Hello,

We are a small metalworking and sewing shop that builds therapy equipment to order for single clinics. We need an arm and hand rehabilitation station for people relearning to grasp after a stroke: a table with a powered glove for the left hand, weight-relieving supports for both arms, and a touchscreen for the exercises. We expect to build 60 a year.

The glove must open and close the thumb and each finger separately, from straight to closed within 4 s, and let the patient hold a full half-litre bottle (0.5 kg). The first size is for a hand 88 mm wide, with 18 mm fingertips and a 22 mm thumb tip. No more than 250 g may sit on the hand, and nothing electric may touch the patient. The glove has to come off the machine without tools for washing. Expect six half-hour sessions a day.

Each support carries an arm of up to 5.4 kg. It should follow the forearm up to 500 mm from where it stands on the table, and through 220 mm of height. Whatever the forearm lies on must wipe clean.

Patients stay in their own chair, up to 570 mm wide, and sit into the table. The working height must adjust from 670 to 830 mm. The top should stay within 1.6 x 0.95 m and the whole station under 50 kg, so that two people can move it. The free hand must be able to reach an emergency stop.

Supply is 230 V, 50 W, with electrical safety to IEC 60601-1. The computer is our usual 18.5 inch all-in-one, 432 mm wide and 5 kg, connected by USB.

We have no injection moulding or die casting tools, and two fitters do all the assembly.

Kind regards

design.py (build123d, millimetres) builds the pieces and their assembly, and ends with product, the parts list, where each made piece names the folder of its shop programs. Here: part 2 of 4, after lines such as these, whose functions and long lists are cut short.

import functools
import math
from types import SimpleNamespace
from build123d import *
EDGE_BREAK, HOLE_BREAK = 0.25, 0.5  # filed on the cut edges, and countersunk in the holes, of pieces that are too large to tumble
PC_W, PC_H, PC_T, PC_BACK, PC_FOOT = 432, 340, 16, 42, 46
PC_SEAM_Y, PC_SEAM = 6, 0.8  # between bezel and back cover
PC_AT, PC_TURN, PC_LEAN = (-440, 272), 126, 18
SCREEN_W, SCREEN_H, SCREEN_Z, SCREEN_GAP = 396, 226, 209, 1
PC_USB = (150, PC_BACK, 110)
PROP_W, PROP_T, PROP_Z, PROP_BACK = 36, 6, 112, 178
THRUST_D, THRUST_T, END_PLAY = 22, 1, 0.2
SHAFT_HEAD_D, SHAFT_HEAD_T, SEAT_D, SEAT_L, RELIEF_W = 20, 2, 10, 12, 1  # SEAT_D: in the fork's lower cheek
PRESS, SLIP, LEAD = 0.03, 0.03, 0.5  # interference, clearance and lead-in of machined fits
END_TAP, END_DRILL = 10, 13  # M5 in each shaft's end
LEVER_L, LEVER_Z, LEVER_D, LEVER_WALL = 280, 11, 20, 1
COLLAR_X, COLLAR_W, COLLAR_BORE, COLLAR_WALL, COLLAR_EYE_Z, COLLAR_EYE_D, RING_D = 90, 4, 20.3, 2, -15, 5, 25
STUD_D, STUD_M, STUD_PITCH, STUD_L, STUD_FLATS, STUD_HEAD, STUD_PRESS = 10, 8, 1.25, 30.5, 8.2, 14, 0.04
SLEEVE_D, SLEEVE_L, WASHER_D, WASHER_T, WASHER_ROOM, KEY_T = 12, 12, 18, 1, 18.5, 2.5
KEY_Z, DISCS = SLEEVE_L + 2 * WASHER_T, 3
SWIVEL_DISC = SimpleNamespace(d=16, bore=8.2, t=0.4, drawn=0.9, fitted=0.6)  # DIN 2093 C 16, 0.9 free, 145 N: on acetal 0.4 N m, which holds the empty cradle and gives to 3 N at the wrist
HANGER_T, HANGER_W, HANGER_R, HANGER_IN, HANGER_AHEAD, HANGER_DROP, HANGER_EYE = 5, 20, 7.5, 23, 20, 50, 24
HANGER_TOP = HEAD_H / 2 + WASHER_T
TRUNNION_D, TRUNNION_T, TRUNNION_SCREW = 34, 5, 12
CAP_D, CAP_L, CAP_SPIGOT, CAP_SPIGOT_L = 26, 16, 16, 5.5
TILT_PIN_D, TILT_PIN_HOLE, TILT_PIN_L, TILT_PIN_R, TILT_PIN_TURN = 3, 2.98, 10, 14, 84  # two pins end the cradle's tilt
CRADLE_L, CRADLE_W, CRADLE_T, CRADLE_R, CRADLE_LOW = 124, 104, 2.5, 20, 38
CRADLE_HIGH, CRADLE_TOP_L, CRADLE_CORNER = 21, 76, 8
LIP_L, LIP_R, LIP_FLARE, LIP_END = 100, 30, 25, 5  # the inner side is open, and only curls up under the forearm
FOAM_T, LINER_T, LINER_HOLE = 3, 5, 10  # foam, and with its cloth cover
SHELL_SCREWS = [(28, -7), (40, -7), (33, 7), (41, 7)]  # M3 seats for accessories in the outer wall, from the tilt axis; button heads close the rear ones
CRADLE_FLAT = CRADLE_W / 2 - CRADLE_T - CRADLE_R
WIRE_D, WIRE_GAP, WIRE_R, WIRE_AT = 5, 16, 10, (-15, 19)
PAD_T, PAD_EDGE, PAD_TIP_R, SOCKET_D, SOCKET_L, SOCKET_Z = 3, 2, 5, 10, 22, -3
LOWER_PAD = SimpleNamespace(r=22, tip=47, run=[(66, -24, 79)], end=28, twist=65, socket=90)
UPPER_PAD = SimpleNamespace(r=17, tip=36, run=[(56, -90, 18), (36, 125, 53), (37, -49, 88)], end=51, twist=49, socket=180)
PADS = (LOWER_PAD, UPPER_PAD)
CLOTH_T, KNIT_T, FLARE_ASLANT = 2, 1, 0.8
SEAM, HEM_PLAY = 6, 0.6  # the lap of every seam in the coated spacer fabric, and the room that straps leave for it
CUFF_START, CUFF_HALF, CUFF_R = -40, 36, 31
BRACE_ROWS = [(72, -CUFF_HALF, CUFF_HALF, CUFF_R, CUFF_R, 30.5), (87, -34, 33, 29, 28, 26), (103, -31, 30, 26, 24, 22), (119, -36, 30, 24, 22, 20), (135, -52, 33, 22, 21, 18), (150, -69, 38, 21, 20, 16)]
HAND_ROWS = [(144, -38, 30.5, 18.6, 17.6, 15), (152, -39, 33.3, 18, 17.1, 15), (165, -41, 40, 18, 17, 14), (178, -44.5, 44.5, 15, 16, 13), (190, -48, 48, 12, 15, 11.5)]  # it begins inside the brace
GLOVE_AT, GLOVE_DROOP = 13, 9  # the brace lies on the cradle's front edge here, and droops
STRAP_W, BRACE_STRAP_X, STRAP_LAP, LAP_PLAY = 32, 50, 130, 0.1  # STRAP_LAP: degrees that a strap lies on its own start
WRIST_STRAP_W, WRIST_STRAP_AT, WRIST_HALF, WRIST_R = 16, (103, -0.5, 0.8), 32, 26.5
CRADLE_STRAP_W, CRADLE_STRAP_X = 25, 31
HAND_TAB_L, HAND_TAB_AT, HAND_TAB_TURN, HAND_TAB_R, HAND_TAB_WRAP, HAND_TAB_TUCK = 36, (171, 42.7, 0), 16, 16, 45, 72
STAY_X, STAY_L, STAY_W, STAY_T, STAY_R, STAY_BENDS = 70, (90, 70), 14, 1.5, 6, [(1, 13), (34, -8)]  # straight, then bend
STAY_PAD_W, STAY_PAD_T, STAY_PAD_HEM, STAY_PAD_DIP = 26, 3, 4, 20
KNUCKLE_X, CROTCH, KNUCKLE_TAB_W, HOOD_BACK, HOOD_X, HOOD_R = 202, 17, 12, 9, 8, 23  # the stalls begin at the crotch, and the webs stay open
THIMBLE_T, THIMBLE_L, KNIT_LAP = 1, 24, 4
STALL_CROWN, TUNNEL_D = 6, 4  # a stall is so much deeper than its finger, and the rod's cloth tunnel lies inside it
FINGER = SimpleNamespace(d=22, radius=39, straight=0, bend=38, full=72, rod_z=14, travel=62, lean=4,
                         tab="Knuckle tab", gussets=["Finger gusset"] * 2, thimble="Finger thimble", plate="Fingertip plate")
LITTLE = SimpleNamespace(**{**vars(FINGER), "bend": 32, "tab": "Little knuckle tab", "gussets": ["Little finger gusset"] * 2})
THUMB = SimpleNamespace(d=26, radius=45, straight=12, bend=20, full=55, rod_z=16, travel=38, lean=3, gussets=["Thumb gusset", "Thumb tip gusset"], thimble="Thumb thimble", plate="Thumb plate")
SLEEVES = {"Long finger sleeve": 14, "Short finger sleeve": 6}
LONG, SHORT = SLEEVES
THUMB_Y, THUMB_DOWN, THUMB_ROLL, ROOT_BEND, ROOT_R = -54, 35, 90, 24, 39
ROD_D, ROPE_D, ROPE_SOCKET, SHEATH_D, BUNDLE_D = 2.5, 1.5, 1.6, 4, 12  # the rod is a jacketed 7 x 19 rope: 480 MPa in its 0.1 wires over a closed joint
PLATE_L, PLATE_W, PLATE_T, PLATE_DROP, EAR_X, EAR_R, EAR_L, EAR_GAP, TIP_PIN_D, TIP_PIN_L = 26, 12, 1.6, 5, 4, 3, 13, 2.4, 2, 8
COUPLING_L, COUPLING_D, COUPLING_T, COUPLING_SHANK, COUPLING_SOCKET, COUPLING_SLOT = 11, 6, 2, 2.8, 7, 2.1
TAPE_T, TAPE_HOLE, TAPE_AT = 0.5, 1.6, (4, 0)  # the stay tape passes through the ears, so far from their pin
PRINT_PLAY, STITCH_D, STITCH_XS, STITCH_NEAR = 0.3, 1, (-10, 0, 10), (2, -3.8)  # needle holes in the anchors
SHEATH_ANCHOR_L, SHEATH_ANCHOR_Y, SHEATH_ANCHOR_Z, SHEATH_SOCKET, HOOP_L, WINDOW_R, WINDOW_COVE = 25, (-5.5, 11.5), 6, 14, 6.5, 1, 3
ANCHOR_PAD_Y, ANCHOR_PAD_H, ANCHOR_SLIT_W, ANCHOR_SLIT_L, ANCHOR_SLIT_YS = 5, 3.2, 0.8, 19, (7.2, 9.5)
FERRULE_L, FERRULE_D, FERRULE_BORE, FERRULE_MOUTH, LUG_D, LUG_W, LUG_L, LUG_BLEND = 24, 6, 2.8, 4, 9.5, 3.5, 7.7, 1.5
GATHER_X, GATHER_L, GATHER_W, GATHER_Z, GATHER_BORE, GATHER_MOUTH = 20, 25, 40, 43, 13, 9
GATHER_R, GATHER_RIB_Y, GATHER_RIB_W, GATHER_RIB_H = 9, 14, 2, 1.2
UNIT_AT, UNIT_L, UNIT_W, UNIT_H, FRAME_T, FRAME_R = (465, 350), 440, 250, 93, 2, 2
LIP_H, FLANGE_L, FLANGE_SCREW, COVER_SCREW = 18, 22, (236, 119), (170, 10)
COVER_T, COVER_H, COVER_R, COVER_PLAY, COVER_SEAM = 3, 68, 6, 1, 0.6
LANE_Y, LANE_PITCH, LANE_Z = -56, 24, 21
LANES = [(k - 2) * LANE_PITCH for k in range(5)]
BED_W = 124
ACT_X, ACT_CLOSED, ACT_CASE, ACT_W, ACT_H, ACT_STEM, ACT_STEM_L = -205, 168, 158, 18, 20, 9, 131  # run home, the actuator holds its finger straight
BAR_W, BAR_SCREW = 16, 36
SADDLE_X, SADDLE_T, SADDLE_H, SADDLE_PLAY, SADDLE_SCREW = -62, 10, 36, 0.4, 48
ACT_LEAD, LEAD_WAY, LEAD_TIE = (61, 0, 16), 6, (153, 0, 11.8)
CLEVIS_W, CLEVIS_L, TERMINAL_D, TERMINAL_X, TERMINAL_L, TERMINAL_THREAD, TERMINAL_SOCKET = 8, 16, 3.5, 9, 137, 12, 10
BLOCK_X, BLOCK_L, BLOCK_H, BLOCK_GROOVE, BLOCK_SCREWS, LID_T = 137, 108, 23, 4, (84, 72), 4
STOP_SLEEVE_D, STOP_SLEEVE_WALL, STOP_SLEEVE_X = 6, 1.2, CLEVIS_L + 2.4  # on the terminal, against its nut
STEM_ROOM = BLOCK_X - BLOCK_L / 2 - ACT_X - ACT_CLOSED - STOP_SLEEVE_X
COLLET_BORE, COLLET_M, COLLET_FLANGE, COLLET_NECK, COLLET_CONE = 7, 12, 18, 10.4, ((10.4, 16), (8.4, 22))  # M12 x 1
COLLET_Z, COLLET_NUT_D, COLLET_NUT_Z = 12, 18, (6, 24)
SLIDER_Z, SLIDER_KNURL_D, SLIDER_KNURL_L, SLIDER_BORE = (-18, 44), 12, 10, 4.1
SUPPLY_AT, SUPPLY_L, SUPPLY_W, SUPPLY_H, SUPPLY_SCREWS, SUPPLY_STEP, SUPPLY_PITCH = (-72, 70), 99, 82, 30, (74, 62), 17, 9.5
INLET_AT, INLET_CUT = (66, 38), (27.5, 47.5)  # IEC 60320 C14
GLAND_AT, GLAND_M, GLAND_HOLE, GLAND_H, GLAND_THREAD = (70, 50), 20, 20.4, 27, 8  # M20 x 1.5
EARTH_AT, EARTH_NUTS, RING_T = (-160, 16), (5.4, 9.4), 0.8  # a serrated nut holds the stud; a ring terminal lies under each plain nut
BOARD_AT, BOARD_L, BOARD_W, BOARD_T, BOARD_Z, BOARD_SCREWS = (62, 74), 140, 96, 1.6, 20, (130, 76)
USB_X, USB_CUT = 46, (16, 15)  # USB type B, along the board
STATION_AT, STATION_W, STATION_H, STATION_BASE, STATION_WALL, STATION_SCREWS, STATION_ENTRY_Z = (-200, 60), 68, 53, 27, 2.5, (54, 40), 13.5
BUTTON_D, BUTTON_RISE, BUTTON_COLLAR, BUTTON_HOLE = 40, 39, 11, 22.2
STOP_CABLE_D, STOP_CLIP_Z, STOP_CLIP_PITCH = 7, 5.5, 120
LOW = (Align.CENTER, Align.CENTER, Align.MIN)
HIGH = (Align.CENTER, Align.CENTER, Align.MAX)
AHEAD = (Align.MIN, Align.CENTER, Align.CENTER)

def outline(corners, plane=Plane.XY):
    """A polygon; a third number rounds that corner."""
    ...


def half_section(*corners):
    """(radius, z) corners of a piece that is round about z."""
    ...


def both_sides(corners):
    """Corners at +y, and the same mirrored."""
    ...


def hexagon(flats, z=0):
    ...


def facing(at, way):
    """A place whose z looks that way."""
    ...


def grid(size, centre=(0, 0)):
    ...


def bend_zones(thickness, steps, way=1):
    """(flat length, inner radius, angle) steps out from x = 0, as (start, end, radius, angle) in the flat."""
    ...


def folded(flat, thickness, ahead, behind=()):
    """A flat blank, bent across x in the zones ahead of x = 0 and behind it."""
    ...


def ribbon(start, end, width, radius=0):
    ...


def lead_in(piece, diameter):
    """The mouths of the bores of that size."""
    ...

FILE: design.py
def make_ring_collar():
    with BuildPart() as collar:
        with BuildSketch(Plane.YZ):
            Circle(LEVER_D / 2 + COLLAR_WALL)
            with Locations((0, COLLAR_EYE_Z)):
                Circle(COLLAR_EYE_D)
                Circle(COLLAR_EYE_D / 2, mode=Mode.SUBTRACT)
            Circle(COLLAR_BORE / 2, mode=Mode.SUBTRACT)
        extrude(amount=COLLAR_W / 2, both=True)
        chamfer(lead_in(collar, COLLAR_BORE), LEAD)
    return collar.part


def hanger_blank(side):
    """The flat under the lever's head is the base; x runs toward the patient."""
    zones = bend_zones(HANGER_T, [(HANGER_IN - HANGER_T - HANGER_R, HANGER_R, -90)])
    knee, half = zones[0][1], HANGER_W / 2
    eye = (knee + HANGER_DROP - HANGER_TOP - HANGER_T - HANGER_R, side * HANGER_AHEAD)
    with BuildSketch() as blank:
        add(outline([(x, side * y, *r) for x, y, *r in [(0, -half), (eye[0] + half, -half, 16), (eye[0] + half, HANGER_AHEAD), (eye[0] - half, HANGER_AHEAD), (eye[0] - half, half, 5), (0, half)][::side]]))
        Circle(half)
        with Locations(eye):
            Circle(HANGER_EYE / 2)
    return blank.sketch, HANGER_T, zones


HANGER_EYE_Z = HANGER_TOP + HANGER_T - HANGER_DROP


def hanger(side):
    with BuildPart() as piece:
        add(folded(*hanger_blank(side)))
        Hole(STUD_D / 2, 2 * HANGER_T)
        with Locations(facing((HANGER_IN, side * HANGER_AHEAD, HANGER_EYE_Z), (1, 0, 0))):
            Hole(CAP_SPIGOT / 2, 2 * HANGER_T)
    return piece.part


def make_left_hanger():
    return hanger(1)


def make_right_hanger():
    return hanger(-1)


STUD_SHOULDER, STUD_THREAD = KEY_Z + KEY_T - LEAD, KEY_Z + KEY_T + 1


def hinge_stud(base, length, lead):
    """Journal and stem of a friction hinge, from the face under its first washer."""
    r, m, tip = (STUD_D - SLIP) / 2, STUD_M / 2, base + length
    return [(r, base), (r, base + STUD_SHOULDER), (m, base + STUD_SHOULDER), (m, tip - lead), (m - lead, tip), (0, tip)]


def keyed_stud(profile, base):
    """Two flats at the journal's end drive the key washer, so no friction reaches the nut."""
    with BuildPart() as stud:
        revolve(half_section(*profile))
        with Locations(*[(0, side * (STUD_FLATS + STUD_D) / 2, base + STUD_SHOULDER) for side in (-1, 1)]):
            Box(STUD_D, STUD_D, KEY_T, align=HIGH, mode=Mode.SUBTRACT)
    return stud.part


STUD_SEAT_R, CAP_SEAT_R = (STUD_D + STUD_PRESS) / 2, (CAP_SPIGOT + STUD_PRESS) / 2
SWIVEL_STUD_L = KEY_Z + KEY_T + DISCS * SWIVEL_DISC.fitted
SWIVEL_STUD = [(0, -SHAFT_HEAD_T), (STUD_HEAD / 2 - LEAD, -SHAFT_HEAD_T), (STUD_HEAD / 2, LEAD - SHAFT_HEAD_T), (STUD_HEAD / 2, 0), (STUD_SEAT_R, 0), (STUD_SEAT_R, HANGER_T - 0.3),
               *hinge_stud(HANGER_T, SWIVEL_STUD_L, 0.3)]
TRUNNION = [(0, -TRUNNION_T), (TRUNNION_D / 2, -TRUNNION_T), (TRUNNION_D / 2, -LEAD), (TRUNNION_D / 2 - LEAD, 0), *hinge_stud(0, STUD_L, 0.8)]
TILT_PINS = [tuple(Vector(TILT_PIN_R, 0).rotate(Axis.Z, side * TILT_PIN_TURN))[:2] for side in (-1, 1)]
TILT_CAP = [(0, 0), (CAP_SEAT_R - LEAD, 0), (CAP_SEAT_R, LEAD), (CAP_SEAT_R, CAP_SPIGOT_L), (CAP_D / 2, CAP_SPIGOT_L), (CAP_D / 2, CAP_L - 1), (CAP_D / 2 - 1, CAP_L), (0, CAP_L)]


def make_swivel_stud():
    """Its length sets the squeeze of the disc springs; only a washer and a button head stand above the lever."""
    with BuildPart() as stud:
        add(keyed_stud(SWIVEL_STUD, HANGER_T))
        with Locations((0, 0, HANGER_T + SWIVEL_STUD_L)):
            Hole(5 / 2, END_TAP)  # M5
            Hole(4.2 / 2, END_DRILL)
    return stud.part


def make_cradle_trunnion():
    with BuildPart() as trunnion:
        add(keyed_stud(TRUNNION, 0))
        with Locations((TRUNNION_SCREW, 0), (-TRUNNION_SCREW, 0)):
            Hole(4 / 2)  # M4
        with Locations(*TILT_PINS):
            Hole(TILT_PIN_HOLE / 2)
    return trunnion.part


def make_tilt_cap():
    """Pressed into the hanger's eye: it houses the tilt's bush and hides its washers."""
    with BuildPart() as cap:
        revolve(half_section(*TILT_CAP))
        with Locations((0, 0, CAP_L)):
            CounterBoreHole(SLEEVE_D / 2, WASHER_ROOM / 2, CAP_L - SLEEVE_L)
    return cap.part


def key_washer_blank():
    with BuildSketch() as hole:
        Circle((STUD_D + END_PLAY) / 2)
        Rectangle(WASHER_D, STUD_FLATS + END_PLAY, mode=Mode.INTERSECT)
    with BuildSketch() as blank:
        Circle(WASHER_D / 2)
        add(hole.sketch, mode=Mode.SUBTRACT)
    return blank.sketch


def make_key_washer():
    with BuildPart() as washer:
        extrude(key_washer_blank(), KEY_T)
    return washer.part


def trough_blank(depth, thickness, screw_hole=0):
    """One layer of the forearm cradle, so far above the shell's underside: x across it, the high outer wall ahead, the low lip behind."""
    inward = depth + thickness - CRADLE_T
    ahead, behind = bend_zones(thickness, [(CRADLE_FLAT, CRADLE_R - inward, 90)]), bend_zones(thickness, [(1, LIP_R - inward, LIP_FLARE)], -1)
    wall, half = ahead[0][1], CRADLE_L / 2
    axis = wall + CRADLE_LOW - CRADLE_T - CRADLE_R
    with BuildSketch() as blank:
        add(outline(both_sides([(behind[0][1] - LIP_END, LIP_L / 2, LIP_END - 1), (2, LIP_L / 2, CRADLE_CORNER), (CRADLE_FLAT - 3, half, CRADLE_CORNER),
                                (wall + 3, half, CRADLE_CORNER), (axis + CRADLE_HIGH, CRADLE_TOP_L / 2, CRADLE_CORNER)])))
        if screw_hole:
            with Locations((axis, TRUNNION_SCREW), (axis, -TRUNNION_SCREW)):
                Circle(screw_hole / 2, mode=Mode.SUBTRACT)
    return blank.sketch, thickness, ahead, behind


def cradle_shell_blank():
    """Alike at both ends, so it serves both sides."""
    return trough_blank(0, CRADLE_T, 4.5)


def cradle_liner_blank():
    """The trunnion's screw heads lie sunk in its holes, under the cover."""
    return trough_blank(CRADLE_T, FOAM_T, LINER_HOLE)


def liner_cover_blank():
    return trough_blank(CRADLE_T + FOAM_T, LINER_T - FOAM_T)


SHELL_TAPS = [(CRADLE_W / 2, end * x, CRADLE_LOW + z) for end in (-1, 1) for x, z in SHELL_SCREWS]


def make_cradle_shell():
    with BuildPart() as shell:
        add(folded(*cradle_shell_blank()))
        with Locations(*[facing(tap, (1, 0, 0)) for tap in SHELL_TAPS]):
            Hole(3 / 2, CRADLE_T)  # M3
    return shell.part


def make_cradle_liner():
    return folded(*cradle_liner_blank())


def make_liner_cover():
    return folded(*liner_cover_blank())


def teardrop(pad, inset=0):
    with BuildSketch() as drop:
        Circle(pad.r - inset)
        with Locations((pad.tip, 0)):
            Circle(PAD_TIP_R - inset)
        flank = Vector(0, 1).rotate(Axis.Z, -math.degrees(math.asin((pad.r - PAD_TIP_R) / pad.tip)))
        add(outline(both_sides([(x + r * flank.X, r * flank.Y) for x, r in ((0, pad.r - inset), (pad.tip, PAD_TIP_R - inset))])))
    return drop.sketch


def elbow_shell(pad):
    """The socket on its back is bonded on the wire's end."""
    with BuildPart() as shell:
        extrude(teardrop(pad), PAD_T)
        fillet(shell.edges().group_by(Axis.Z)[0], PAD_EDGE)
        socket = Plane.YZ.rotated((0, 0, pad.socket))
        with BuildSketch(socket):
            with Locations((0, SOCKET_Z)):
                Circle(SOCKET_D / 2)
                Rectangle(SOCKET_D, -SOCKET_Z, align=(Align.CENTER, Align.MIN))
                Circle((WIRE_D + PRINT_PLAY) / 2, mode=Mode.SUBTRACT)
        extrude(amount=SOCKET_L / 2, both=True)
    return shell.part


def elbow_cushion(pad):
    with BuildPart() as cushion:
        extrude(teardrop(pad, LINER_T - FOAM_T), FOAM_T)
    return cushion.part


def elbow_cover(pad):
    """A top and an edge strip of the cradle's coated cloth, sewn together and glued down round the foam."""
    with BuildPart() as cover:
        extrude(teardrop(pad), LINER_T)
        extrude(teardrop(pad, LINER_T - FOAM_T), FOAM_T, mode=Mode.SUBTRACT)
    return cover.part


def make_lower_elbow_shell():
    return elbow_shell(LOWER_PAD)


def make_upper_elbow_shell():
    return elbow_shell(UPPER_PAD)


def make_lower_elbow_cushion():
    return elbow_cushion(LOWER_PAD)


def make_upper_elbow_cushion():
    return elbow_cushion(UPPER_PAD)


def make_lower_elbow_cover():
    return elbow_cover(LOWER_PAD)


def make_upper_elbow_cover():
    return elbow_cover(UPPER_PAD)


def arc_end(radius, angle):
    """Where a bend ends that starts along x and turns toward -z."""
    return Pos(0, 0, -radius) * Rot(0, angle, 0) * Pos(0, 0, radius)


def wire_stations(pad, side):
    """The start of each straight of a pad's leg, which runs along x and bends toward z. The lower pad has the outer leg."""
    stations = [Pos(0, (-side if pad is LOWER_PAD else side) * WIRE_GAP / 2, 0)]
    for length, turn, angle in pad.run:
        stations.append(stations[-1] * Pos(length, 0, 0) * Rot(-side * turn, 0, 0) * arc_end(-WIRE_R, -angle))
    return stations


def elbow_wire(side):
    """A hairpin: its loop is welded under the cradle's floor, and each leg carries a pad."""
    with BuildSketch(Plane.YZ) as section:
        Circle(WIRE_D / 2)
    with BuildPart() as wire:
        revolve(Pos(0, WIRE_GAP / 2, 0) * section.sketch, Axis.Z, 180)
        for pad in PADS:
            stations = wire_stations(pad, side)
            for place, after, (length, _, angle) in zip(stations, stations[1:], pad.run):
                extrude(place * section.sketch, length)
                revolve(after * section.sketch, Axis((0, 0, WIRE_R), (0, 1, 0)).located(after), angle)
            extrude(stations[-1] * section.sketch, pad.end)
    return wire.part


def make_left_elbow_wire():
    return elbow_wire(1)


def make_right_elbow_wire():
    return elbow_wire(-1)


# ================================================================ Glove
def arch(row, side, inset=0):
    """Three arcs over the back (side 1) or under the palm (side -1) at one row."""
    x, y0, y1, back, palm, corner = row
    middle, half, high, r = (y0 + y1) / 2, (y1 - y0) / 2 - inset, (back if side > 0 else palm) - inset, corner - inset
    crown = ((half - r) ** 2 + high**2 - r**2) / (2 * (high - r))
    turn = math.atan2(crown - high, half - r)

    def flank(way, angle):
        return x, middle + way * (half - r + r * math.cos(angle)), side * r * math.sin(angle)

    return [Edge.make_three_point_arc(flank(1, 0), flank(1, turn / 2), flank(1, turn)),
            Edge.make_three_point_arc(flank(1, turn), (x, middle, side * high), flank(-1, turn)),
            Edge.make_three_point_arc(flank(-1, turn), flank(-1, turn / 2), flank(-1, 0))]


def panel_line(row, side, inset=0):
    """A panel's outside at one row, or its inside. The palm's edges lie inside the back's hems; where the thumb flares, a row cuts the cloth aslant."""
    x, y0, y1, back, palm, corner = row
    tuck = CLOTH_T if side < 0 else 0
    aslant = FLARE_ASLANT * (tuck + inset) / CLOTH_T if row in BRACE_ROWS[-2:] else 0
    arcs = arch((x, y0 + tuck + aslant, y1 - tuck, back, palm, corner - tuck), side, inset)
    start, end = arcs[0] @ 0, arcs[-1] @ 1
    return arcs if tuck else [Edge.make_line(start - (0, 0, SEAM), start), *arcs, Edge.make_line(end, end - (0, 0, SEAM))]


def cloth_section(row, side):
    outer, inner = panel_line(row, side), panel_line(row, side, CLOTH_T)
    return Face(Wire([*outer, Edge.make_line(outer[-1] @ 1, inner[-1] @ 1), *inner[::-1], Edge.make_line(inner[0] @ 0, outer[0] @ 0)]))


def oval(row, inset=0):
    """The whole section at one row, laid flat: x across the hand, y toward its back."""
    return Plane.YZ.offset(row[0]).to_local_coords(Face(Wire([*arch(row, 1, inset), *arch(row, -1, inset)])))


def brace_panel(side):
    with BuildPart() as panel:
        loft([cloth_section(row, side) for row in BRACE_ROWS])
        extrude(cloth_section(BRACE_ROWS[0], side), BRACE_ROWS[0][0] - CUFF_START, dir=(-1, 0, 0))
    return panel.part


def hand_panel(side):
    with BuildPart() as panel:
        loft([cloth_section(row, side) for row in HAND_ROWS])
    return panel.part


@functools.cache
def make_brace_back():
    return brace_panel(1)


@functools.cache
def make_brace_palm():
    return brace_panel(-1)


@functools.cache
def make_glove_back():
    return hand_panel(1)


def make_glove_palm():
    return hand_panel(-1)


def thumb_web_blank():
    with BuildSketch() as blank:
        add(oval(BRACE_ROWS[-1]))
        add(oval(HAND_ROWS[1]), mode=Mode.SUBTRACT)
        with Locations((HAND_ROWS[1][1], 0)):  # for the glove's hems
            Rectangle(HAND_ROWS[1][2] - HAND_ROWS[1][1], SEAM, align=(Align.MIN, Align.MAX), mode=Mode.SUBTRACT)
        with Locations((THUMB_Y, 0)):
            Circle(THUMB.d / 2 - KNIT_T, mode=Mode.SUBTRACT)
        Rectangle(2 * CUFF_HALF, 0.5, align=(Align.MIN, Align.CENTER), mode=Mode.SUBTRACT)
    return blank.sketch


def make_thumb_web():
    """Closes the brace's hand end between the thumb and the glove; it is slit where they open."""
    with BuildPart() as web:
        extrude(thumb_web_blank(), CLOTH_T, dir=(0, 0, 1))
    return web.part


def strap_blank(half, radius, width):
    """Self-gripping hook-and-loop tape: from the palm once round the brace, and on over its own start."""
    flat, lap = 2 * (half - radius), CLOTH_T + LAP_PLAY
    zones = bend_zones(CLOTH_T, [(flat, radius, -180), (flat, radius + lap / 2, -180), (flat, radius + lap, -STRAP_LAP)])
    return ribbon(0, zones[-1][1] + 3, width), CLOTH_T, zones


def brace_strap_blank():
    return strap_blank(CUFF_HALF + HEM_PLAY, CUFF_R, STRAP_W)


def wrist_strap_blank():
    return strap_blank(WRIST_HALF, WRIST_R, WRIST_STRAP_W)


def taut(posts):
    """A tape drawn anticlockwise round (x, z, radius) posts: its (flat length, radius, angle) steps, and its last flat."""
    spans = []
    for (x0, z0, r0), (x1, z1, r1) in zip(posts, posts[1:]):
        apart = math.hypot(x1 - x0, z1 - z0)
        spans.append((math.sqrt(apart**2 - (r1 - r0) ** 2), math.degrees(math.atan2(z1 - z0, x1 - x0) - math.asin((r1 - r0) / apart))))
    return [(length, post[2], (after - heading) % 360) for (length, heading), (_, after), post in zip(spans, spans[1:], posts[1:])], spans[-1][0]


def cradle_strap_blank():
    """The same tape round shell and cuff, lapped under the shell's floor."""
    bend, curl, droop = CRADLE_R + CRADLE_T, LIP_R + CRADLE_T, math.radians(GLOVE_DROOP)
    cuff = CRADLE_T + LINER_T + CUFF_R + (LIP_L + CRADLE_STRAP_W - 2 * CRADLE_STRAP_X) / 2 * math.tan(droop) + 0.5
    lap, wide = CLOTH_T + LAP_PLAY, CUFF_HALF + HEM_PLAY - CUFF_R
    steps, tail = taut([(0, 0, 0), (CRADLE_FLAT, bend, bend), (CRADLE_W / 2 - CRADLE_T, CRADLE_LOW + CRADLE_HIGH - 1, CRADLE_T),
                        (wide, cuff, CUFF_R), (-wide, cuff, CUFF_R), (-wide, cuff - CRADLE_STRAP_W * math.tan(droop) - 1, CUFF_R), (-1, curl - lap, curl), (CRADLE_FLAT, -lap, 0)])
    zones = bend_zones(CLOTH_T, steps)
    return ribbon(0, zones[-1][1] + tail, CRADLE_STRAP_W, 3), CLOTH_T, zones


def hand_tab_blank():
    """Hook tape that shuts the glove's open side."""
    ahead, behind = bend_zones(CLOTH_T, [(1, HAND_TAB_R, -HAND_TAB_WRAP)]), bend_zones(CLOTH_T, [(SEAM, CLOTH_T, -HAND_TAB_TUCK)], -1)
    return ribbon(behind[0][1] - SEAM - CLOTH_T, ahead[0][1] + 0.5, HAND_TAB_L), CLOTH_T, ahead, behind


def knuckle_tab_blank(size):
    """Elastic tape from under the glove's back over the knuckle, where it widens to the hood's flanks and is the floor under the rod."""
    r = size.d / 2 - KNIT_T
    zones = bend_zones(KNIT_T, [(KNUCKLE_X - HAND_ROWS[-1][0] + SEAM, r - KNIT_T, -size.bend)])
    knuckle, flank = zones[0][1], math.sqrt(r**2 - (r - STALL_CROWN) ** 2)
    return outline(both_sides([(0, KNUCKLE_TAB_W / 2), (SEAM + 2, KNUCKLE_TAB_W / 2), (SEAM + 3, flank), (knuckle + CROTCH, flank)])), KNIT_T, zones


def knuckle_flap_blank():
    """Covers the outer knuckle from the side, and laps hood and stall: x along the finger, y toward its back."""
    r = FINGER.d / 2 - KNIT_T
    return outline([(-HOOD_BACK, STALL_CROWN, 6), (-HOOD_BACK, -r, 9), (CROTCH / 2, -r, 12), (CROTCH + KNIT_LAP, 0, 2), (CROTCH + KNIT_LAP, STALL_CROWN, 2)])


def make_brace_strap():
    return folded(*brace_strap_blank())


def make_wrist_strap():
    return folded(*wrist_strap_blank())


def make_cradle_strap():
    return folded(*cradle_strap_blank())


def make_hand_tab():
    return folded(*hand_tab_blank())


def make_knuckle_tab():
    return folded(*knuckle_tab_blank(FINGER))


def make_little_knuckle_tab():
    return folded(*knuckle_tab_blank(LITTLE))


def make_knuckle_flap():
    with BuildPart() as flap:
        extrude(knuckle_flap_blank(), KNIT_T)
    return flap.part


STAY_ZONES = bend_zones(STAY_T, [(length, STAY_R, angle) for length, angle in STAY_BENDS])


def palm_stay_blank():
    """Holds the wrist straight; it follows the brace's palm side."""
    return ribbon(-STAY_L[0], STAY_L[1], STAY_W, 6), STAY_T, STAY_ZONES


def make_palm_stay():
    return folded(*palm_stay_blank())


def stay_pocket_blank():
    """Thick spacer fabric between stay and skin. Its hem at the cuff is left unsewn, and lifts to let the stay out for washing."""
    hem = (STAY_PAD_T, -STAY_PAD_DIP)
    over = [(length, STAY_R - STAY_PAD_T if angle > 0 else STAY_R + STAY_T, angle) for length, angle in STAY_BENDS]
    ahead, behind = bend_zones(STAY_PAD_T, [*over, (STAY_L[1] - STAY_ZONES[-1][1], *hem)]), bend_zones(STAY_PAD_T, [(STAY_L[0], *hem)], -1)
    return ribbon(behind[0][1] - STAY_PAD_HEM, ahead[-1][1] + STAY_PAD_HEM, STAY_PAD_W, 3), STAY_PAD_T, ahead, behind


def make_stay_pocket():
    return folded(*stay_pocket_blank())


def knit_ring(size):
    with BuildSketch(Plane.YZ) as ring:
        with Locations((0, STALL_CROWN / 2)):
            SlotCenterToCenter(STALL_CROWN, size.d, rotation=90)
            SlotCenterToCenter(STALL_CROWN, size.d - 2 * KNIT_T, rotation=90, mode=Mode.SUBTRACT)
    return ring.sketch


def knit_bend(size, straight=0):
    """Elastic knitted tube, set in a bend; it flexes with the patient's joint."""
    with BuildPart() as tube:
        revolve(knit_ring(size), Axis((0, 0, -size.radius), (0, 1, 0)), size.bend)
        if straight:
            extrude(arc_end(size.radius, size.bend) * knit_ring(size), straight)
    return tube.part


def make_finger_gusset():
    return knit_bend(FINGER)


def make_thumb_gusset():
    return knit_bend(THUMB, THUMB.straight)


def make_little_finger_gusset():
    return knit_bend(LITTLE)


def make_thumb_tip_gusset():
    return knit_bend(THUMB)


def make_thumb_root():
    """Bends sideways, away from the hand. Its crown stands open above the brace, and takes the rod in."""
    with BuildPart() as root:
        revolve(Rot(THUMB_ROLL, 0, 0) * knit_ring(THUMB), Axis((0, 0, -ROOT_R), (0, 1, 0)), ROOT_BEND)
    return root.part


HOOD_AXIS = Axis((HOOD_X, 0, -HOOD_R), (0, -1, 0))


def make_knuckle_hood():
    """Carries the stall's back on over the knuckle."""
    section = Pos(HOOD_X, 0, 0) * knit_ring(FINGER)
    with BuildPart() as hood:
        revolve(section, HOOD_AXIS, 90)
        extrude(section, CROTCH - HOOD_X)
        extrude(ribbon(-HOOD_BACK, 2 * CROTCH, 2 * FINGER.d), FINGER.d, mode=Mode.INTERSECT)
    return hood.part


def finger_sleeve(length):
    with BuildPart() as sleeve:
        extrude(knit_ring(FINGER), length)
    return sleeve.part


def make_long_finger_sleeve():
    return finger_sleeve(SLEEVES[LONG])


def make_short_finger_sleeve():
    return finger_sleeve(SLEEVES[SHORT])


def fingertip(size, grow=0):
    """Half the section of a thimble along x."""
    r = size.d / 2 - KNIT_T
    with BuildSketch() as tip:
        with Locations((THIMBLE_L - r, 0)):
            Rectangle(KNIT_LAP + THIMBLE_L - r, r + grow, align=(Align.MAX, Align.MIN))
            Circle(r + grow)
        split(bisect_by=Plane.ZX)
    return tip.sketch


def thimble(size):
    """Its rim lies inside the last gusset, and is stitched through the lap."""
    with BuildPart() as cap:
        revolve(fingertip(size), Axis.X)
        revolve(fingertip(size, -THIMBLE_T), Axis.X, mode=Mode.SUBTRACT)
    return cap.part


def make_finger_thimble():
    return thimble(FINGER)


def make_thumb_thimble():
    return thimble(THUMB)


def nail_plate(size):
    """Lies like a nail on the thimble. Its two ears hold the rod's hinge pin, and the floor between them keeps the hook on it."""
    r, top = size.d / 2, size.rod_z + EAR_R
    with BuildPart() as plate:
        revolve(fingertip(size, KNIT_T + PLATE_T), Axis.X)
        extrude(outline(both_sides([(0, PLATE_W / 2, 1), (PLATE_L, PLATE_W / 2, 5.5)]), Plane.XY.offset(r - PLATE_DROP)), size.d, mode=Mode.INTERSECT)
        with BuildSketch(Plane.XZ):
            add(outline([(EAR_X - EAR_R, r - 3), (EAR_X + EAR_L, r - 3), (EAR_X + EAR_R + 1, top, 6), (EAR_X - EAR_R, top, EAR_R)]))
            with Locations((EAR_X, size.rod_z)):
                Circle(TIP_PIN_D / 2 + 0.05, mode=Mode.SUBTRACT)
                with Locations(TAPE_AT):
                    Circle(TAPE_HOLE / 2, mode=Mode.SUBTRACT)
        extrude(amount=TIP_PIN_L / 2, both=True)
        with Locations((0, 0, size.rod_z - (COUPLING_D + PRINT_PLAY) / 2)):
            Box(2 * PLATE_L, EAR_GAP, 2 * COUPLING_D, align=LOW, mode=Mode.SUBTRACT)
        revolve(fingertip(size), Axis.X, mode=Mode.SUBTRACT)
    return plate.part


def make_fingertip_plate():
    return nail_plate(FINGER)


def make_thumb_plate():
    return nail_plate(THUMB)


COUPLING_R, SHANK_R = COUPLING_D / 2, COUPLING_SHANK / 2
COUPLING_NECK = -math.sqrt(COUPLING_R**2 - SHANK_R**2)
COUPLING_STEM = [(0, -COUPLING_L), (SHANK_R - 0.2, -COUPLING_L), (SHANK_R, 0.2 - COUPLING_L), (SHANK_R, COUPLING_NECK), (SHANK_R, 0), (0, 0)]


def make_quick_coupling():
    """A flat hook, swaged on the rope's bared end. It lies under the plate's pin, and slides off only when it is swung upright."""
    with BuildPart() as coupling:
        with BuildSketch(Plane.XZ):
            Circle(COUPLING_R)
            split(bisect_by=Plane.YZ)
            add(outline(COUPLING_STEM))
        revolve()
        with Locations(*[(0, side * (COUPLING_T + COUPLING_D) / 2) for side in (-1, 1)]):
            Box(2 * COUPLING_D, COUPLING_D, COUPLING_D, mode=Mode.SUBTRACT)
        with Locations(facing((0, 0, 0), (0, 1, 0))):
            Hole(COUPLING_SLOT / 2)
        Box(COUPLING_D, COUPLING_D, COUPLING_SLOT, align=(Align.MAX, Align.CENTER, Align.CENTER), mode=Mode.SUBTRACT)
        with Locations(facing((0, 0, -COUPLING_L), (0, 0, -1))):
            Hole(ROPE_SOCKET / 2, COUPLING_SOCKET)
    return coupling.part


def bayonet(play=0):
    """The ferrule's section at its lug, which looks toward -y."""
    with BuildSketch() as section:
        Circle((LUG_D + play) / 2)
        Rectangle(LUG_W + play, LUG_D, align=(Align.CENTER, Align.MAX), mode=Mode.INTERSECT)
        Circle((FERRULE_D + play) / 2)
        fillet(section.vertices().filter_by(lambda v: abs(abs(v.X) - (LUG_W + play) / 2) < 1e-4).sort_by(Axis.Y)[2:], LUG_BLEND - play / 2)
    return section.sketch

def make_sheath_anchor():
    """A slit pad with a closed barrel. The ferrule slides in with its lug down; half a turn stands the lug in the barrel's window, whose ends take the rod's push and pull."""
    half, (near, far), window = SHEATH_ANCHOR_L / 2, SHEATH_ANCHOR_Y, LUG_L + PRINT_PLAY
    with BuildPart() as anchor:
        with BuildSketch(Plane.YZ):
            with Locations((0, SHEATH_ANCHOR_Z)):
                Circle(-near)
                Rectangle(-2 * near, SHEATH_ANCHOR_Z, align=(Align.CENTER, Align.MAX))
        extrude(amount=window / 2 + HOOP_L, both=True)
        with BuildSketch(Plane.XZ.offset(-(LUG_W + PRINT_PLAY) / 2)):  # the wall beside the pad ties both ends together
            with Locations((0, PLATE_T)):
                RectangleRounded(window, 2 * LUG_D, WINDOW_R, align=(Align.CENTER, Align.MIN))
        extrude(amount=LUG_D, mode=Mode.SUBTRACT)
        with BuildSketch(Plane.XZ):
            with Locations((0, SHEATH_ANCHOR_Z)):
                RectangleRounded(window, 2 * LUG_D, WINDOW_COVE, align=(Align.CENTER, Align.MIN))
        extrude(amount=LUG_D, both=True, mode=Mode.SUBTRACT)
        extrude(outline([(-half, near, 2), (half, near, 2), (half, far, 2), (-half, far, 2)]), PLATE_T)
        with BuildSketch():
            add(outline([(-half, ANCHOR_PAD_Y, 1), (half, ANCHOR_PAD_Y, 1), (half, far, 2), (-half, far, 2)]))
            with Locations(*zip((-half, half), ANCHOR_SLIT_YS)):
                SlotOverall(2 * ANCHOR_SLIT_L, ANCHOR_SLIT_W, mode=Mode.SUBTRACT)
        extrude(amount=ANCHOR_PAD_H)
        extrude(Plane.YZ * Pos(0, SHEATH_ANCHOR_Z) * bayonet(PRINT_PLAY), half, both=True, mode=Mode.SUBTRACT)
        with BuildSketch(Plane.YZ):  # the lug's swing
            with Locations((0, SHEATH_ANCHOR_Z)):
                Circle((LUG_D + PRINT_PLAY) / 2)
                Rectangle(LUG_D, 2 * LUG_D, align=(Align.MAX, Align.CENTER), mode=Mode.INTERSECT)
        extrude(amount=window / 2, both=True, mode=Mode.SUBTRACT)
        with Locations(*[(x, y) for x in STITCH_XS for y in ANCHOR_SLIT_YS], *[(side * STITCH_NEAR[0], STITCH_NEAR[1]) for side in (-1, 1)]):
            Hole(STITCH_D / 2)
    return anchor.part


FERRULE_R, FERRULE_END = FERRULE_D / 2, FERRULE_L / 2
FERRULE = [(0, -FERRULE_END), (FERRULE_R - 0.3, -FERRULE_END), (FERRULE_R, 0.3 - FERRULE_END), (FERRULE_R, FERRULE_END - LEAD), (FERRULE_R - LEAD, FERRULE_END), (0, FERRULE_END)]


def make_sheath_ferrule():
    """Bonded on the sheath's end with its lug up, so that it unlocks only against half a turn of the sheath's twist."""
    with BuildPart() as ferrule:
        revolve(half_section(*FERRULE))
        extrude(bayonet(), LUG_L / 2, both=True)
        with Locations((0, 0, FERRULE_END)):
            CounterSinkHole(FERRULE_BORE / 2, FERRULE_MOUTH / 2, None, 60)
        with Locations(facing((0, 0, -FERRULE_END), (0, 0, -1))):
            Hole(SHEATH_D / 2 + 0.05, SHEATH_SOCKET)
    return ferrule.part


def make_gathering_block():
    """A saddle on the cuff where the five sheaths leave their sleeve; the soft bundle is pressed in from above."""
    with BuildPart() as block:
        extrude(Plane.YZ * oval(BRACE_ROWS[0], -3), GATHER_L / 2, both=True)
        extrude(ribbon(-GATHER_L / 2, GATHER_L / 2, GATHER_W, GATHER_R), 2 * CUFF_R, mode=Mode.INTERSECT)
        with BuildPart():  # a rib on each wing
            with BuildSketch():
                with Locations((0, -GATHER_RIB_Y), (0, GATHER_RIB_Y)):
                    SlotOverall(GATHER_L - 4, GATHER_RIB_W)
            extrude(amount=2 * CUFF_R)
            extrude(Plane.YZ * oval(BRACE_ROWS[0], -3 - GATHER_RIB_H), GATHER_L, both=True, mode=Mode.INTERSECT)
        with BuildSketch(Plane.YZ):
            with Locations((0, GATHER_Z - 6)):
                SlotCenterToCenter(12, GATHER_BORE + 4, rotation=90)
            with Locations((0, GATHER_Z)):
                Circle(GATHER_BORE / 2, mode=Mode.SUBTRACT)
        extrude(amount=GATHER_L / 2 - 2, both=True)
        with Locations(facing((0, 0, GATHER_Z), (1, 0, 0))):
            Hole(GATHER_BORE / 2)
        with Locations((0, 0, GATHER_Z)):
            Box(GATHER_L, GATHER_MOUTH, GATHER_BORE, align=LOW, mode=Mode.SUBTRACT)
        extrude(Plane.YZ * oval(BRACE_ROWS[0]), GATHER_L, both=True, mode=Mode.SUBTRACT)
    return block.part


# ================================================================ Actuator unit
WALL_STEPS = [(UNIT_L / 2 - FRAME_R, FRAME_R, 90), (UNIT_H - FRAME_T - 2 * FRAME_R, FRAME_R, -90)]
LIP_STEPS = [(UNIT_W / 2 - FRAME_T - FRAME_R, FRAME_R, 90)]
BAR_SCREWS = [(ACT_X, LANE_Y + y) for y in (-BAR_SCREW, BAR_SCREW)]
SADDLE_SCREWS = [(SADDLE_X, LANE_Y + y) for y in (-SADDLE_SCREW, SADDLE_SCREW)]
CLINCH_HOLE = 5.4


def frame_blank():
    """A floor with two lips for the cover, and two end panels whose flanges screw under the table."""
    (wall, flange), (lip,) = bend_zones(FRAME_T, WALL_STEPS), bend_zones(FRAME_T, LIP_STEPS)
    panel, side, neck = wall[1] - FRAME_R, lip[1] - FRAME_R, lip[0] - FRAME_T
    wide, end, lip_end = UNIT_W / 2 + COVER_T, flange[1] + FLANGE_L, wall[0] - 2 * FRAME_T
    half = [(lip_end, side + LIP_H, 3), (lip_end, neck, 1), (wall[1] + 6, neck, 1), (wall[1] + 6, wide, 3), (end, wide, 5)]
    with BuildSketch() as blank:
        add(outline(both_sides([*[(-x, y, r) for x, y, r in half[::-1]], *half])))
        with Locations(*BAR_SCREWS, *SADDLE_SCREWS, *grid(BLOCK_SCREWS, (BLOCK_X, LANE_Y)), EARTH_AT):
            Circle(4.5 / 2, mode=Mode.SUBTRACT)
        with Locations(*grid(SUPPLY_SCREWS, SUPPLY_AT), *grid(BOARD_SCREWS, BOARD_AT)):
            Circle(3.5 / 2, mode=Mode.SUBTRACT)
        with GridLocations(2 * COVER_SCREW[0], 2 * (side + COVER_SCREW[1]), 2, 2):
            Circle(CLINCH_HOLE / 2, mode=Mode.SUBTRACT)
        with GridLocations(2 * (flange[1] + FLANGE_SCREW[0] - UNIT_L / 2 - FRAME_T - FRAME_R), 2 * FLANGE_SCREW[1], 2, 2):
            Circle(5.5 / 2, mode=Mode.SUBTRACT)
        with Locations(*[(panel + LANE_Z, LANE_Y + y) for y in LANES]):
            Circle(COLLET_M / 2 + 0.1, mode=Mode.SUBTRACT)
        with Locations((panel + GLAND_AT[1], GLAND_AT[0])):
            Circle(GLAND_HOLE / 2, mode=Mode.SUBTRACT)
        with Locations((-panel - INLET_AT[1], INLET_AT[0])):
            RectangleRounded(*INLET_CUT, 1.5, mode=Mode.SUBTRACT)
    return blank.sketch


def make_unit_frame():
    blank = frame_blank()
    middle = Face.make_rect(2 * WALL_STEPS[0][0] - FRAME_T, 2 * UNIT_W)
    with BuildPart() as frame:
        add(folded(blank - middle, FRAME_T, bend_zones(FRAME_T, WALL_STEPS), bend_zones(FRAME_T, WALL_STEPS, -1)))
        add(folded(Rot(0, 0, -90) * (blank & middle), FRAME_T, bend_zones(FRAME_T, LIP_STEPS), bend_zones(FRAME_T, LIP_STEPS, -1)), rotation=(0, 0, 90))
        narrow = frame.faces().filter_by(lambda face: face.area < FRAME_T * face.outer_wire().length / 2)
        cut_edges = set(narrow.edges())
        chamfer([edge for face in frame.faces() - narrow for edge in face.outer_wire().edges() if edge in cut_edges], EDGE_BREAK)
    return frame.part


def cover_blank(side):
    """Half the cover, which slides out sideways under the table's rails. x runs outward from the seam; side 1 is the board's."""
    zones = bend_zones(COVER_T, [((UNIT_W - COVER_SEAM) / 2 - COVER_R, COVER_R, -90)])
    floor = zones[0][1] + COVER_H - COVER_R
    with BuildSketch() as blank:
        add(ribbon(0, floor + FRAME_T, UNIT_L - 2 * (FRAME_R + COVER_PLAY), 2))
        with Locations(*[(floor - COVER_SCREW[1], y) for y in (-COVER_SCREW[0], COVER_SCREW[0])]):
            SlotOverall(7, 5, rotation=90, mode=Mode.SUBTRACT)
        if side > 0:
            with Locations((floor - BOARD_Z - BOARD_T - 5.5, -BOARD_AT[0] - USB_X)):
                RectangleRounded(USB_CUT[1], USB_CUT[0], 2, mode=Mode.SUBTRACT)
        with Locations((floor - 42, -side * SUPPLY_AT[0])):
            with GridLocations(0, 8, 1, 9):
                SlotOverall(28, 3, mode=Mode.SUBTRACT)  # vents
    return blank.sketch, COVER_T, zones


def make_unit_cover():
    return folded(*cover_blank(1))


def make_drive_cover():
    return folded(*cover_blank(-1))


def make_actuator_bar():
    with BuildPart() as bar:
        Box(BAR_W, BED_W, BAR_W, align=LOW)
        with Locations(*[(0, y) for y in LANES]):
            Hole(3 / 2)  # M3 for the actuators' rear pins
        with Locations((0, BAR_SCREW), (0, -BAR_SCREW)):
            Hole(4 / 2)  # M4
    return bar.part


def saddle_face():
    with BuildSketch(Plane.YZ) as face:
        add(outline([(-BED_W / 2, 0), (BED_W / 2, 0), (BED_W / 2, SADDLE_H, 4), (-BED_W / 2, SADDLE_H, 4)]))
        with Locations(*[(y, LANE_Z) for y in LANES]):
            RectangleRounded(ACT_W + SADDLE_PLAY, ACT_H + SADDLE_PLAY, 3.5, mode=Mode.SUBTRACT)
    return face.sketch


def make_actuator_saddle():
    with BuildPart() as saddle:
        extrude(saddle_face(), SADDLE_T / 2, both=True)
        with Locations(*[(0, y, LANE_Z) for y in LANES]):
            Box(SADDLE_T, LEAD_WAY, SADDLE_H, align=LOW, mode=Mode.SUBTRACT)
        with Locations((0, SADDLE_SCREW), (0, -SADDLE_SCREW)):
            Hole(4 / 2, LANE_Z)  # M4
    return saddle.part


def block_plan():
    with BuildSketch() as plan:
        RectangleRounded(BLOCK_L, BED_W - 8, 4)
        with Locations(*grid(BLOCK_SCREWS)):
            Circle(5 / 2, mode=Mode.SUBTRACT)
    return plan.sketch


def make_guide_block():
    """Five channels in which the terminals slide, so that no rod can bow under push."""
    with BuildPart() as block:
        extrude(block_plan(), BLOCK_H)
        with Locations(*[(0, y, BLOCK_H) for y in LANES]):
            Box(BLOCK_L, BLOCK_GROOVE, BLOCK_GROOVE, align=HIGH, mode=Mode.SUBTRACT)
    return block.part


def make_guide_lid():
    with BuildPart() as lid:
        extrude(block_plan(), LID_T)
    return lid.part


TERMINAL = [(0, 0), (1.2, 0), (1.5, 0.3), (1.5, TERMINAL_THREAD), (TERMINAL_D / 2, TERMINAL_THREAD + 0.25), (TERMINAL_D / 2, TERMINAL_L - 0.3), (TERMINAL_D / 2 - 0.3, TERMINAL_L), (0, TERMINAL_L)]


def make_rod_terminal():
    """M3 at one end; the other is swaged on the rope's bared end."""
    with BuildPart() as terminal:
        revolve(half_section(*TERMINAL))
        with Locations((0, 0, TERMINAL_L)):
            Hole(ROPE_SOCKET / 2, TERMINAL_SOCKET)
    return terminal.part


def stop_sleeve(size):
    """Meets the guide block when that digit is closed."""
    return make_ring(STOP_SLEEVE_D - 2 * STOP_SLEEVE_WALL, STOP_SLEEVE_D, STEM_ROOM - size.travel)


def make_finger_stop_sleeve():
    return stop_sleeve(FINGER)


def make_thumb_stop_sleeve():
    return stop_sleeve(THUMB)


COLLET_R, NECK_R = COLLET_M / 2, COLLET_NECK / 2
CLAMP_BODY = [(0, -8), (COLLET_R - 0.6, -8), (COLLET_R, -7.4), (COLLET_R, -1.5), (NECK_R, -1.5), (NECK_R, 0), (COLLET_FLANGE / 2, 0), (COLLET_FLANGE / 2, 3), (NECK_R, 3), (NECK_R, 5),
          (COLLET_R, 5), (COLLET_R, 11.2), (NECK_R, COLLET_Z), (0, COLLET_Z)]
COLLET = [(0, COLLET_Z), (NECK_R, COLLET_Z), *[(d / 2, z) for d, z in COLLET_CONE], (0, COLLET_CONE[1][1])]
COLLET_SLIT, COLLET_SLIT_Z, COLLET_GRIP, COLLET_RELIEF, COLLET_JAW_Z = 1.5, 15, 0.1, 0.2, 19
CONE_SLOPE = (COLLET_CONE[0][0] - COLLET_CONE[1][0]) / 2 / (COLLET_CONE[1][1] - COLLET_CONE[0][1])
NUT_CONE = [(COLLET_CONE[0][0] / 2 - (z - COLLET_CONE[0][1]) * CONE_SLOPE, z) for z in (17, COLLET_NUT_Z[1])]
NUT_THREAD = 8


def make_clamp_body():
    """Sits in the panel in line with a stem."""
    with BuildPart() as body:
        revolve(half_section(*CLAMP_BODY))
        Hole(COLLET_BORE / 2)
    return body.part


def make_tension_collet():
    """The nut's cone shuts its four jaws on the slider; only their tips touch it."""
    with BuildPart() as collet:
        revolve(half_section(*COLLET))
        with Locations(facing((0, 0, COLLET_Z), (0, 0, -1))):
            CounterBoreHole((COLLET_BORE - COLLET_GRIP) / 2, (COLLET_BORE + COLLET_RELIEF) / 2, COLLET_JAW_Z - COLLET_Z)
        with Locations((0, 0, COLLET_SLIT_Z)):
            for turn in (0, 90):
                Box(COLLET_SLIT, COLLET_FLANGE, COLLET_FLANGE, rotation=(0, 0, turn), align=LOW, mode=Mode.SUBTRACT)
    return collet.part


def make_collet_nut():
    (low, high), r = COLLET_NUT_Z, COLLET_NUT_D / 2
    with BuildPart() as nut:
        revolve(half_section((COLLET_R, low), (r - LEAD, low), (r, low + LEAD), (r, high), *NUT_CONE[::-1], (COLLET_R - 0.5, NUT_CONE[0][1]), (COLLET_R - 0.5, low + NUT_THREAD), (COLLET_R, low + NUT_THREAD)))
    return nut.part


SLIDER_R, SLIDER_NECK = (COLLET_BORE - SLIP) / 2, SLIDER_Z[1] - SLIDER_KNURL_L
SLIDER = [(0, SLIDER_Z[0]), (SLIDER_R - LEAD, SLIDER_Z[0]), (SLIDER_R, SLIDER_Z[0] + LEAD), (SLIDER_R, SLIDER_NECK), (SLIDER_KNURL_D / 2, SLIDER_NECK),
          (SLIDER_KNURL_D / 2, SLIDER_Z[1] - LEAD), (SLIDER_KNURL_D / 2 - LEAD, SLIDER_Z[1]), (0, SLIDER_Z[1])]


def make_tension_slider():
    """Carries the sheath's end: drawing it out by its knurl opens that finger further."""
    with BuildPart() as slider:
        revolve(half_section(*SLIDER))
        Hole(SLIDER_BORE / 2)
    return slider.part


def make_control_board():
    with BuildPart() as board:
        Box(BOARD_L, BOARD_W, BOARD_T, align=LOW)
        with Locations(*grid(BOARD_SCREWS)):
            Hole(3.2 / 2)
    return board.part


# ================================================================ Bought parts
def make_actuator_case():
    """From the rear pin along x: lug, gearbox, the tube with screw and potentiometer, and the motor above it."""
    with BuildPart() as case:
        with BuildSketch(Plane.YZ.offset(9)):
            RectangleRounded(ACT_W, ACT_H, 3.5)
        extrude(amount=ACT_CASE - 9)
        with BuildSketch(Plane.YZ.offset(9)):
            with Locations((0, 8)):
                RectangleRounded(ACT_W, ACT_H + 16, 3.5)
        extrude(amount=52)
        with BuildSketch():
            with Locations((4, 0)):
                SlotCenterToCenter(8, 9)
        extrude(amount=4.8, both=True)
        Hole(4.1 / 2, ACT_H)
        with Locations(facing((ACT_CASE, 0, 0), (1, 0, 0))):
            Hole(ACT_STEM / 2 + 0.05, ACT_STEM_L + ACT_CASE - ACT_CLOSED)
    return case.part


def make_actuator_stem():
    with BuildPart() as stem:
        with Locations(facing((-9, 0, 0), (-1, 0, 0))):
            Cylinder(ACT_STEM / 2, ACT_STEM_L - 9, align=LOW)
        with BuildSketch():
            with Locations((-5, 0)):
                SlotCenterToCenter(10, 8)
        extrude(amount=1.9, both=True)
        Hole(4.1 / 2, ACT_H)
    return stem.part


def make_clevis():
    with BuildPart() as clevis:
        with Locations((-5, 0, 0)):
            Box(CLEVIS_L + 5, CLEVIS_W, CLEVIS_W, align=AHEAD)
        chamfer(clevis.edges().filter_by(Axis.X), 0.8)
        Box(CLEVIS_L, CLEVIS_W, 4, mode=Mode.SUBTRACT)
        Hole(4 / 2)
        with Locations(facing((CLEVIS_L, 0, 0), (1, 0, 0))):
            Hole(3 / 2, CLEVIS_L / 2)
    return clevis.part


SUPPLY_TERMINALS = [(SUPPLY_L / 2 - SUPPLY_STEP / 2, 3 - SUPPLY_W / 2 + (k + 0.5) * SUPPLY_PITCH, SUPPLY_H - 13) for k in range(5)]  # L, N, earth, -, +


def make_power_supply():
    with BuildPart() as supply:
        with Locations((-SUPPLY_STEP / 2, 0, 0)):
            Box(SUPPLY_L - SUPPLY_STEP, SUPPLY_W, SUPPLY_H, align=LOW)
        Box(SUPPLY_L, SUPPLY_W, 1.5, align=LOW)
        with Locations((SUPPLY_TERMINALS[2][0] - 1, SUPPLY_TERMINALS[2][1], 0)):
            Box(SUPPLY_STEP - 2, 5 * SUPPLY_PITCH + 1.5, SUPPLY_H - 13, align=LOW)
            with GridLocations(0, SUPPLY_PITCH, 1, 6):
                Box(SUPPLY_STEP - 2, 1.5, SUPPLY_H - 5, align=LOW)
        with Locations(*SUPPLY_TERMINALS):
            Cylinder(3.3, 2.5, align=LOW)
        with Locations((-SUPPLY_STEP / 2, 0, SUPPLY_H)):
            with GridLocations(8, 8, 8, 8):
                Cylinder(2.5, 2, mode=Mode.SUBTRACT)
        with Locations(*grid(SUPPLY_SCREWS)):
            Hole(3 / 2, 2.5)
    return supply.part


INLET_TABS = {"L": (-7, -15.5), "N": (7, -15.5), "PE": (0, -11.5), "L in": (-4, 10.5), "N in": (4, 10.5), "L out": (-4, 17.5), "N out": (4, 17.5)}
INLET_BEHIND = 24


def make_mains_inlet():
    with BuildPart() as inlet:
        with BuildSketch():
            RectangleRounded(31, 51.5, 2)
        extrude(amount=3)
        with BuildSketch():
            RectangleRounded(INLET_CUT[0] - 0.4, INLET_CUT[1] - 0.4, 2.3)
        extrude(amount=-INLET_BEHIND)
        extrude(outline([(-12.3, -21.8), (12.3, -21.8), (12.3, -10.2), (7.3, -5.2), (-7.3, -5.2), (-12.3, -10.2)], Plane.XY.offset(3)), -16.5, mode=Mode.SUBTRACT)
        with Locations(*[(*INLET_TABS[pin], -14) for pin in ("L", "N", "PE")]):
            Box(2, 4, 15.5, align=LOW)
        with Locations(*[(x, y, -INLET_BEHIND) for x, y in INLET_TABS.values()]):
            Box(0.8, 4.8, 16)
        extrude(outline([(-8.8, 2), (8.8, 2), (8.8, 6.5), (0, 3.8), (-8.8, 3.8)], Plane.XZ.offset(-14)), 6.3, both=True)  # rocker
        for side in (-1, 1):  # snaps behind the panel
            x = INLET_CUT[0] / 2
            extrude(outline([(side * (x - 0.5), -FRAME_T - 0.1), (side * (x + 0.7), -FRAME_T - 0.1), (side * (x - 0.5), -FRAME_T - 7)], Plane.XZ), 4, both=True)
        with BuildSketch(Plane.XY.offset(3)):  # fuse drawer
            Rectangle(24, 8)
            Rectangle(23, 7, mode=Mode.SUBTRACT)
        extrude(amount=-1.5, mode=Mode.SUBTRACT)
    return inlet.part


def station_half(floor, rim):
    """A tray from its outer face to the parting."""
    wall = math.copysign(STATION_WALL, rim - floor)
    with BuildPart() as tray:
        with BuildSketch(Plane.XY.offset(floor)):
            RectangleRounded(STATION_W, STATION_W, 5)
        extrude(amount=rim - floor)
        with BuildSketch(Plane.XY.offset(floor + wall)):
            RectangleRounded(STATION_W - 2 * STATION_WALL, STATION_W - 2 * STATION_WALL, 3.5)
        extrude(amount=rim - floor, mode=Mode.SUBTRACT)
    return tray.part


def make_stop_box():
    with BuildPart() as box:
        add(station_half(0, STATION_BASE))
        with Locations(*grid(STATION_SCREWS)):
            Hole(4.5 / 2)
        with Locations(facing((STATION_W / 2, 0, STATION_ENTRY_Z), (1, 0, 0))):
            Hole(GLAND_M / 2, 2 * STATION_WALL)
    return box.part


def make_stop_box_lid():
    with BuildPart() as lid:
        add(station_half(STATION_H, STATION_BASE))
        fillet(lid.edges().group_by(Axis.Z)[-1], 2)
        with Locations((0, 0, STATION_H)):
            Hole(BUTTON_HOLE / 2)
            with GridLocations(STATION_W - 13, STATION_W - 13, 2, 2):
                Hole(3, 1.5)  # sunk lid screws
    return lid.part


def make_stop_collar():
    with BuildPart() as collar:
        revolve(half_section((0, -9), (14.5, -9), (14.5, -STATION_WALL), (11, -STATION_WALL), (11, 0), (14.75, 0), (14.75, BUTTON_COLLAR, 1.2), (0, BUTTON_COLLAR)))
    return collar.part


def make_stop_button():
    with BuildPart() as button:
        revolve(half_section((0, BUTTON_COLLAR), (9, BUTTON_COLLAR), (9, 20), (BUTTON_D / 2, 20, 1.5), (BUTTON_D / 2, BUTTON_RISE, 9.5), (0, BUTTON_RISE)))
    return button.part


CONTACT_MOUTH = (12, 12)


def make_stop_contacts():
    """Clipped to the box's floor, its two terminals toward the cable entry."""
    with BuildPart() as contacts:
        with Locations((-8, 0, STATION_WALL)):
            Box(12, 36, 28, align=LOW)
        with Locations(*[(-2, y, CONTACT_MOUTH[1]) for y in (-CONTACT_MOUTH[0], CONTACT_MOUTH[0])]):
            Box(20, 4.5, 4.5, mode=Mode.SUBTRACT)
    return contacts.part


def make_cable_gland():
    """As tightened on its cable."""
    with BuildPart() as gland:
        revolve(half_section((6.5, -GLAND_THREAD), (GLAND_M / 2, -GLAND_THREAD), (GLAND_M / 2, 0), (12, 0), (12, GLAND_H, 5), (STOP_CABLE_D / 2, GLAND_H), (STOP_CABLE_D / 2, 10), (6.5, 6.5)))
        for z, high in ((1, 5.5), (7.5, 10)):
            extrude(hexagon(25, z) - Pos(0, 0, z) * Face(Wire.make_circle(GLAND_M / 2)), high)
    return gland.part


def computer_housing():
    """From the middle of its bottom edge: z up the screen, y toward its back."""
    with BuildPart() as computer:
        with BuildSketch(Plane.XZ):
            RectangleRounded(PC_W, PC_H, 12, align=(Align.CENTER, Align.MIN))
            with Locations((0, PC_FOOT / 2 + 5)):
                RectangleRounded(PC_W - 36, PC_FOOT - 14, 8, mode=Mode.SUBTRACT)  # open foot
        extrude(amount=-PC_T)
        fillet(computer.faces().sort_by(Axis.Y)[0].outer_wire().edges() + computer.faces().sort_by(Axis.Y)[-1].outer_wire().edges(), 4)
        with BuildSketch(Plane.XZ.offset(-PC_SEAM_Y)):
            with Locations((0, PC_H / 2)):
                Rectangle(2 * PC_W, 2 * PC_H)
                RectangleRounded(PC_W - 2 * PC_SEAM, PC_H - 2 * PC_SEAM, 12 - PC_SEAM, mode=Mode.SUBTRACT)
        extrude(amount=PC_SEAM, mode=Mode.SUBTRACT)
        extrude(outline([(PC_T - 4, 72), (PC_BACK, 88, 10), (PC_BACK, 262, 40), (PC_T - 4, 308)], Plane.YZ), PC_W / 2 - 6, both=True)
        with Locations((0, 0, SCREEN_Z)):
            Box(SCREEN_W + 2 * SCREEN_GAP, 4, SCREEN_H + 2 * SCREEN_GAP, mode=Mode.SUBTRACT)
        with Locations(PC_USB):
            Box(12.5, 26, 5.1, mode=Mode.SUBTRACT)  # USB type A
        with BuildSketch(Plane.XZ):
            with Locations((0, 62)):
                SlotOverall(SCREEN_W, 12)  # loudspeaker strip
            with Locations((0, PC_H - 9)):
                Circle(2.5)  # camera
        extrude(amount=-1, mode=Mode.SUBTRACT)
        with BuildSketch(Plane.YZ.offset(-PC_W / 2)):  # sockets and card slot
            with Locations((27, 152)):
                with GridLocations(0, 16, 1, 6):
                    Rectangle(6, 12)
            with Locations((36, 182)):
                Rectangle(3, 28)
        extrude(amount=16, mode=Mode.SUBTRACT)
    return computer.part


def make_touchscreen():
    with BuildPart() as screen:
        Box(SCREEN_W, 1.5, SCREEN_H, align=(Align.CENTER, Align.MAX, Align.CENTER))
    return screen.part


PC_RISE = 4 + (PC_T - 4) * math.sin(math.radians(PC_LEAN)) - 4 * math.cos(math.radians(PC_LEAN))
PC_TILT = Pos(0, 0, PC_RISE) * Rot(-PC_LEAN, 0, 0)


def make_computer():
    """Leaning on its prop, on the table at z = 0."""
    (_, y0, z0), (_, y1, z1) = ((PC_TILT * Pos(0, PC_BACK - 2, z)).position for z in (PROP_Z, PROP_Z + PROP_T))
    with BuildPart() as computer:
        add(PC_TILT * computer_housing())
        extrude(outline([(y0, z0), (PROP_BACK - 12, 0), (PROP_BACK + 6, 0), (PROP_BACK + 6, 4), (PROP_BACK - 6, 4), (y1, z1)], Plane.YZ), PROP_W / 2, both=True)
    return computer.part
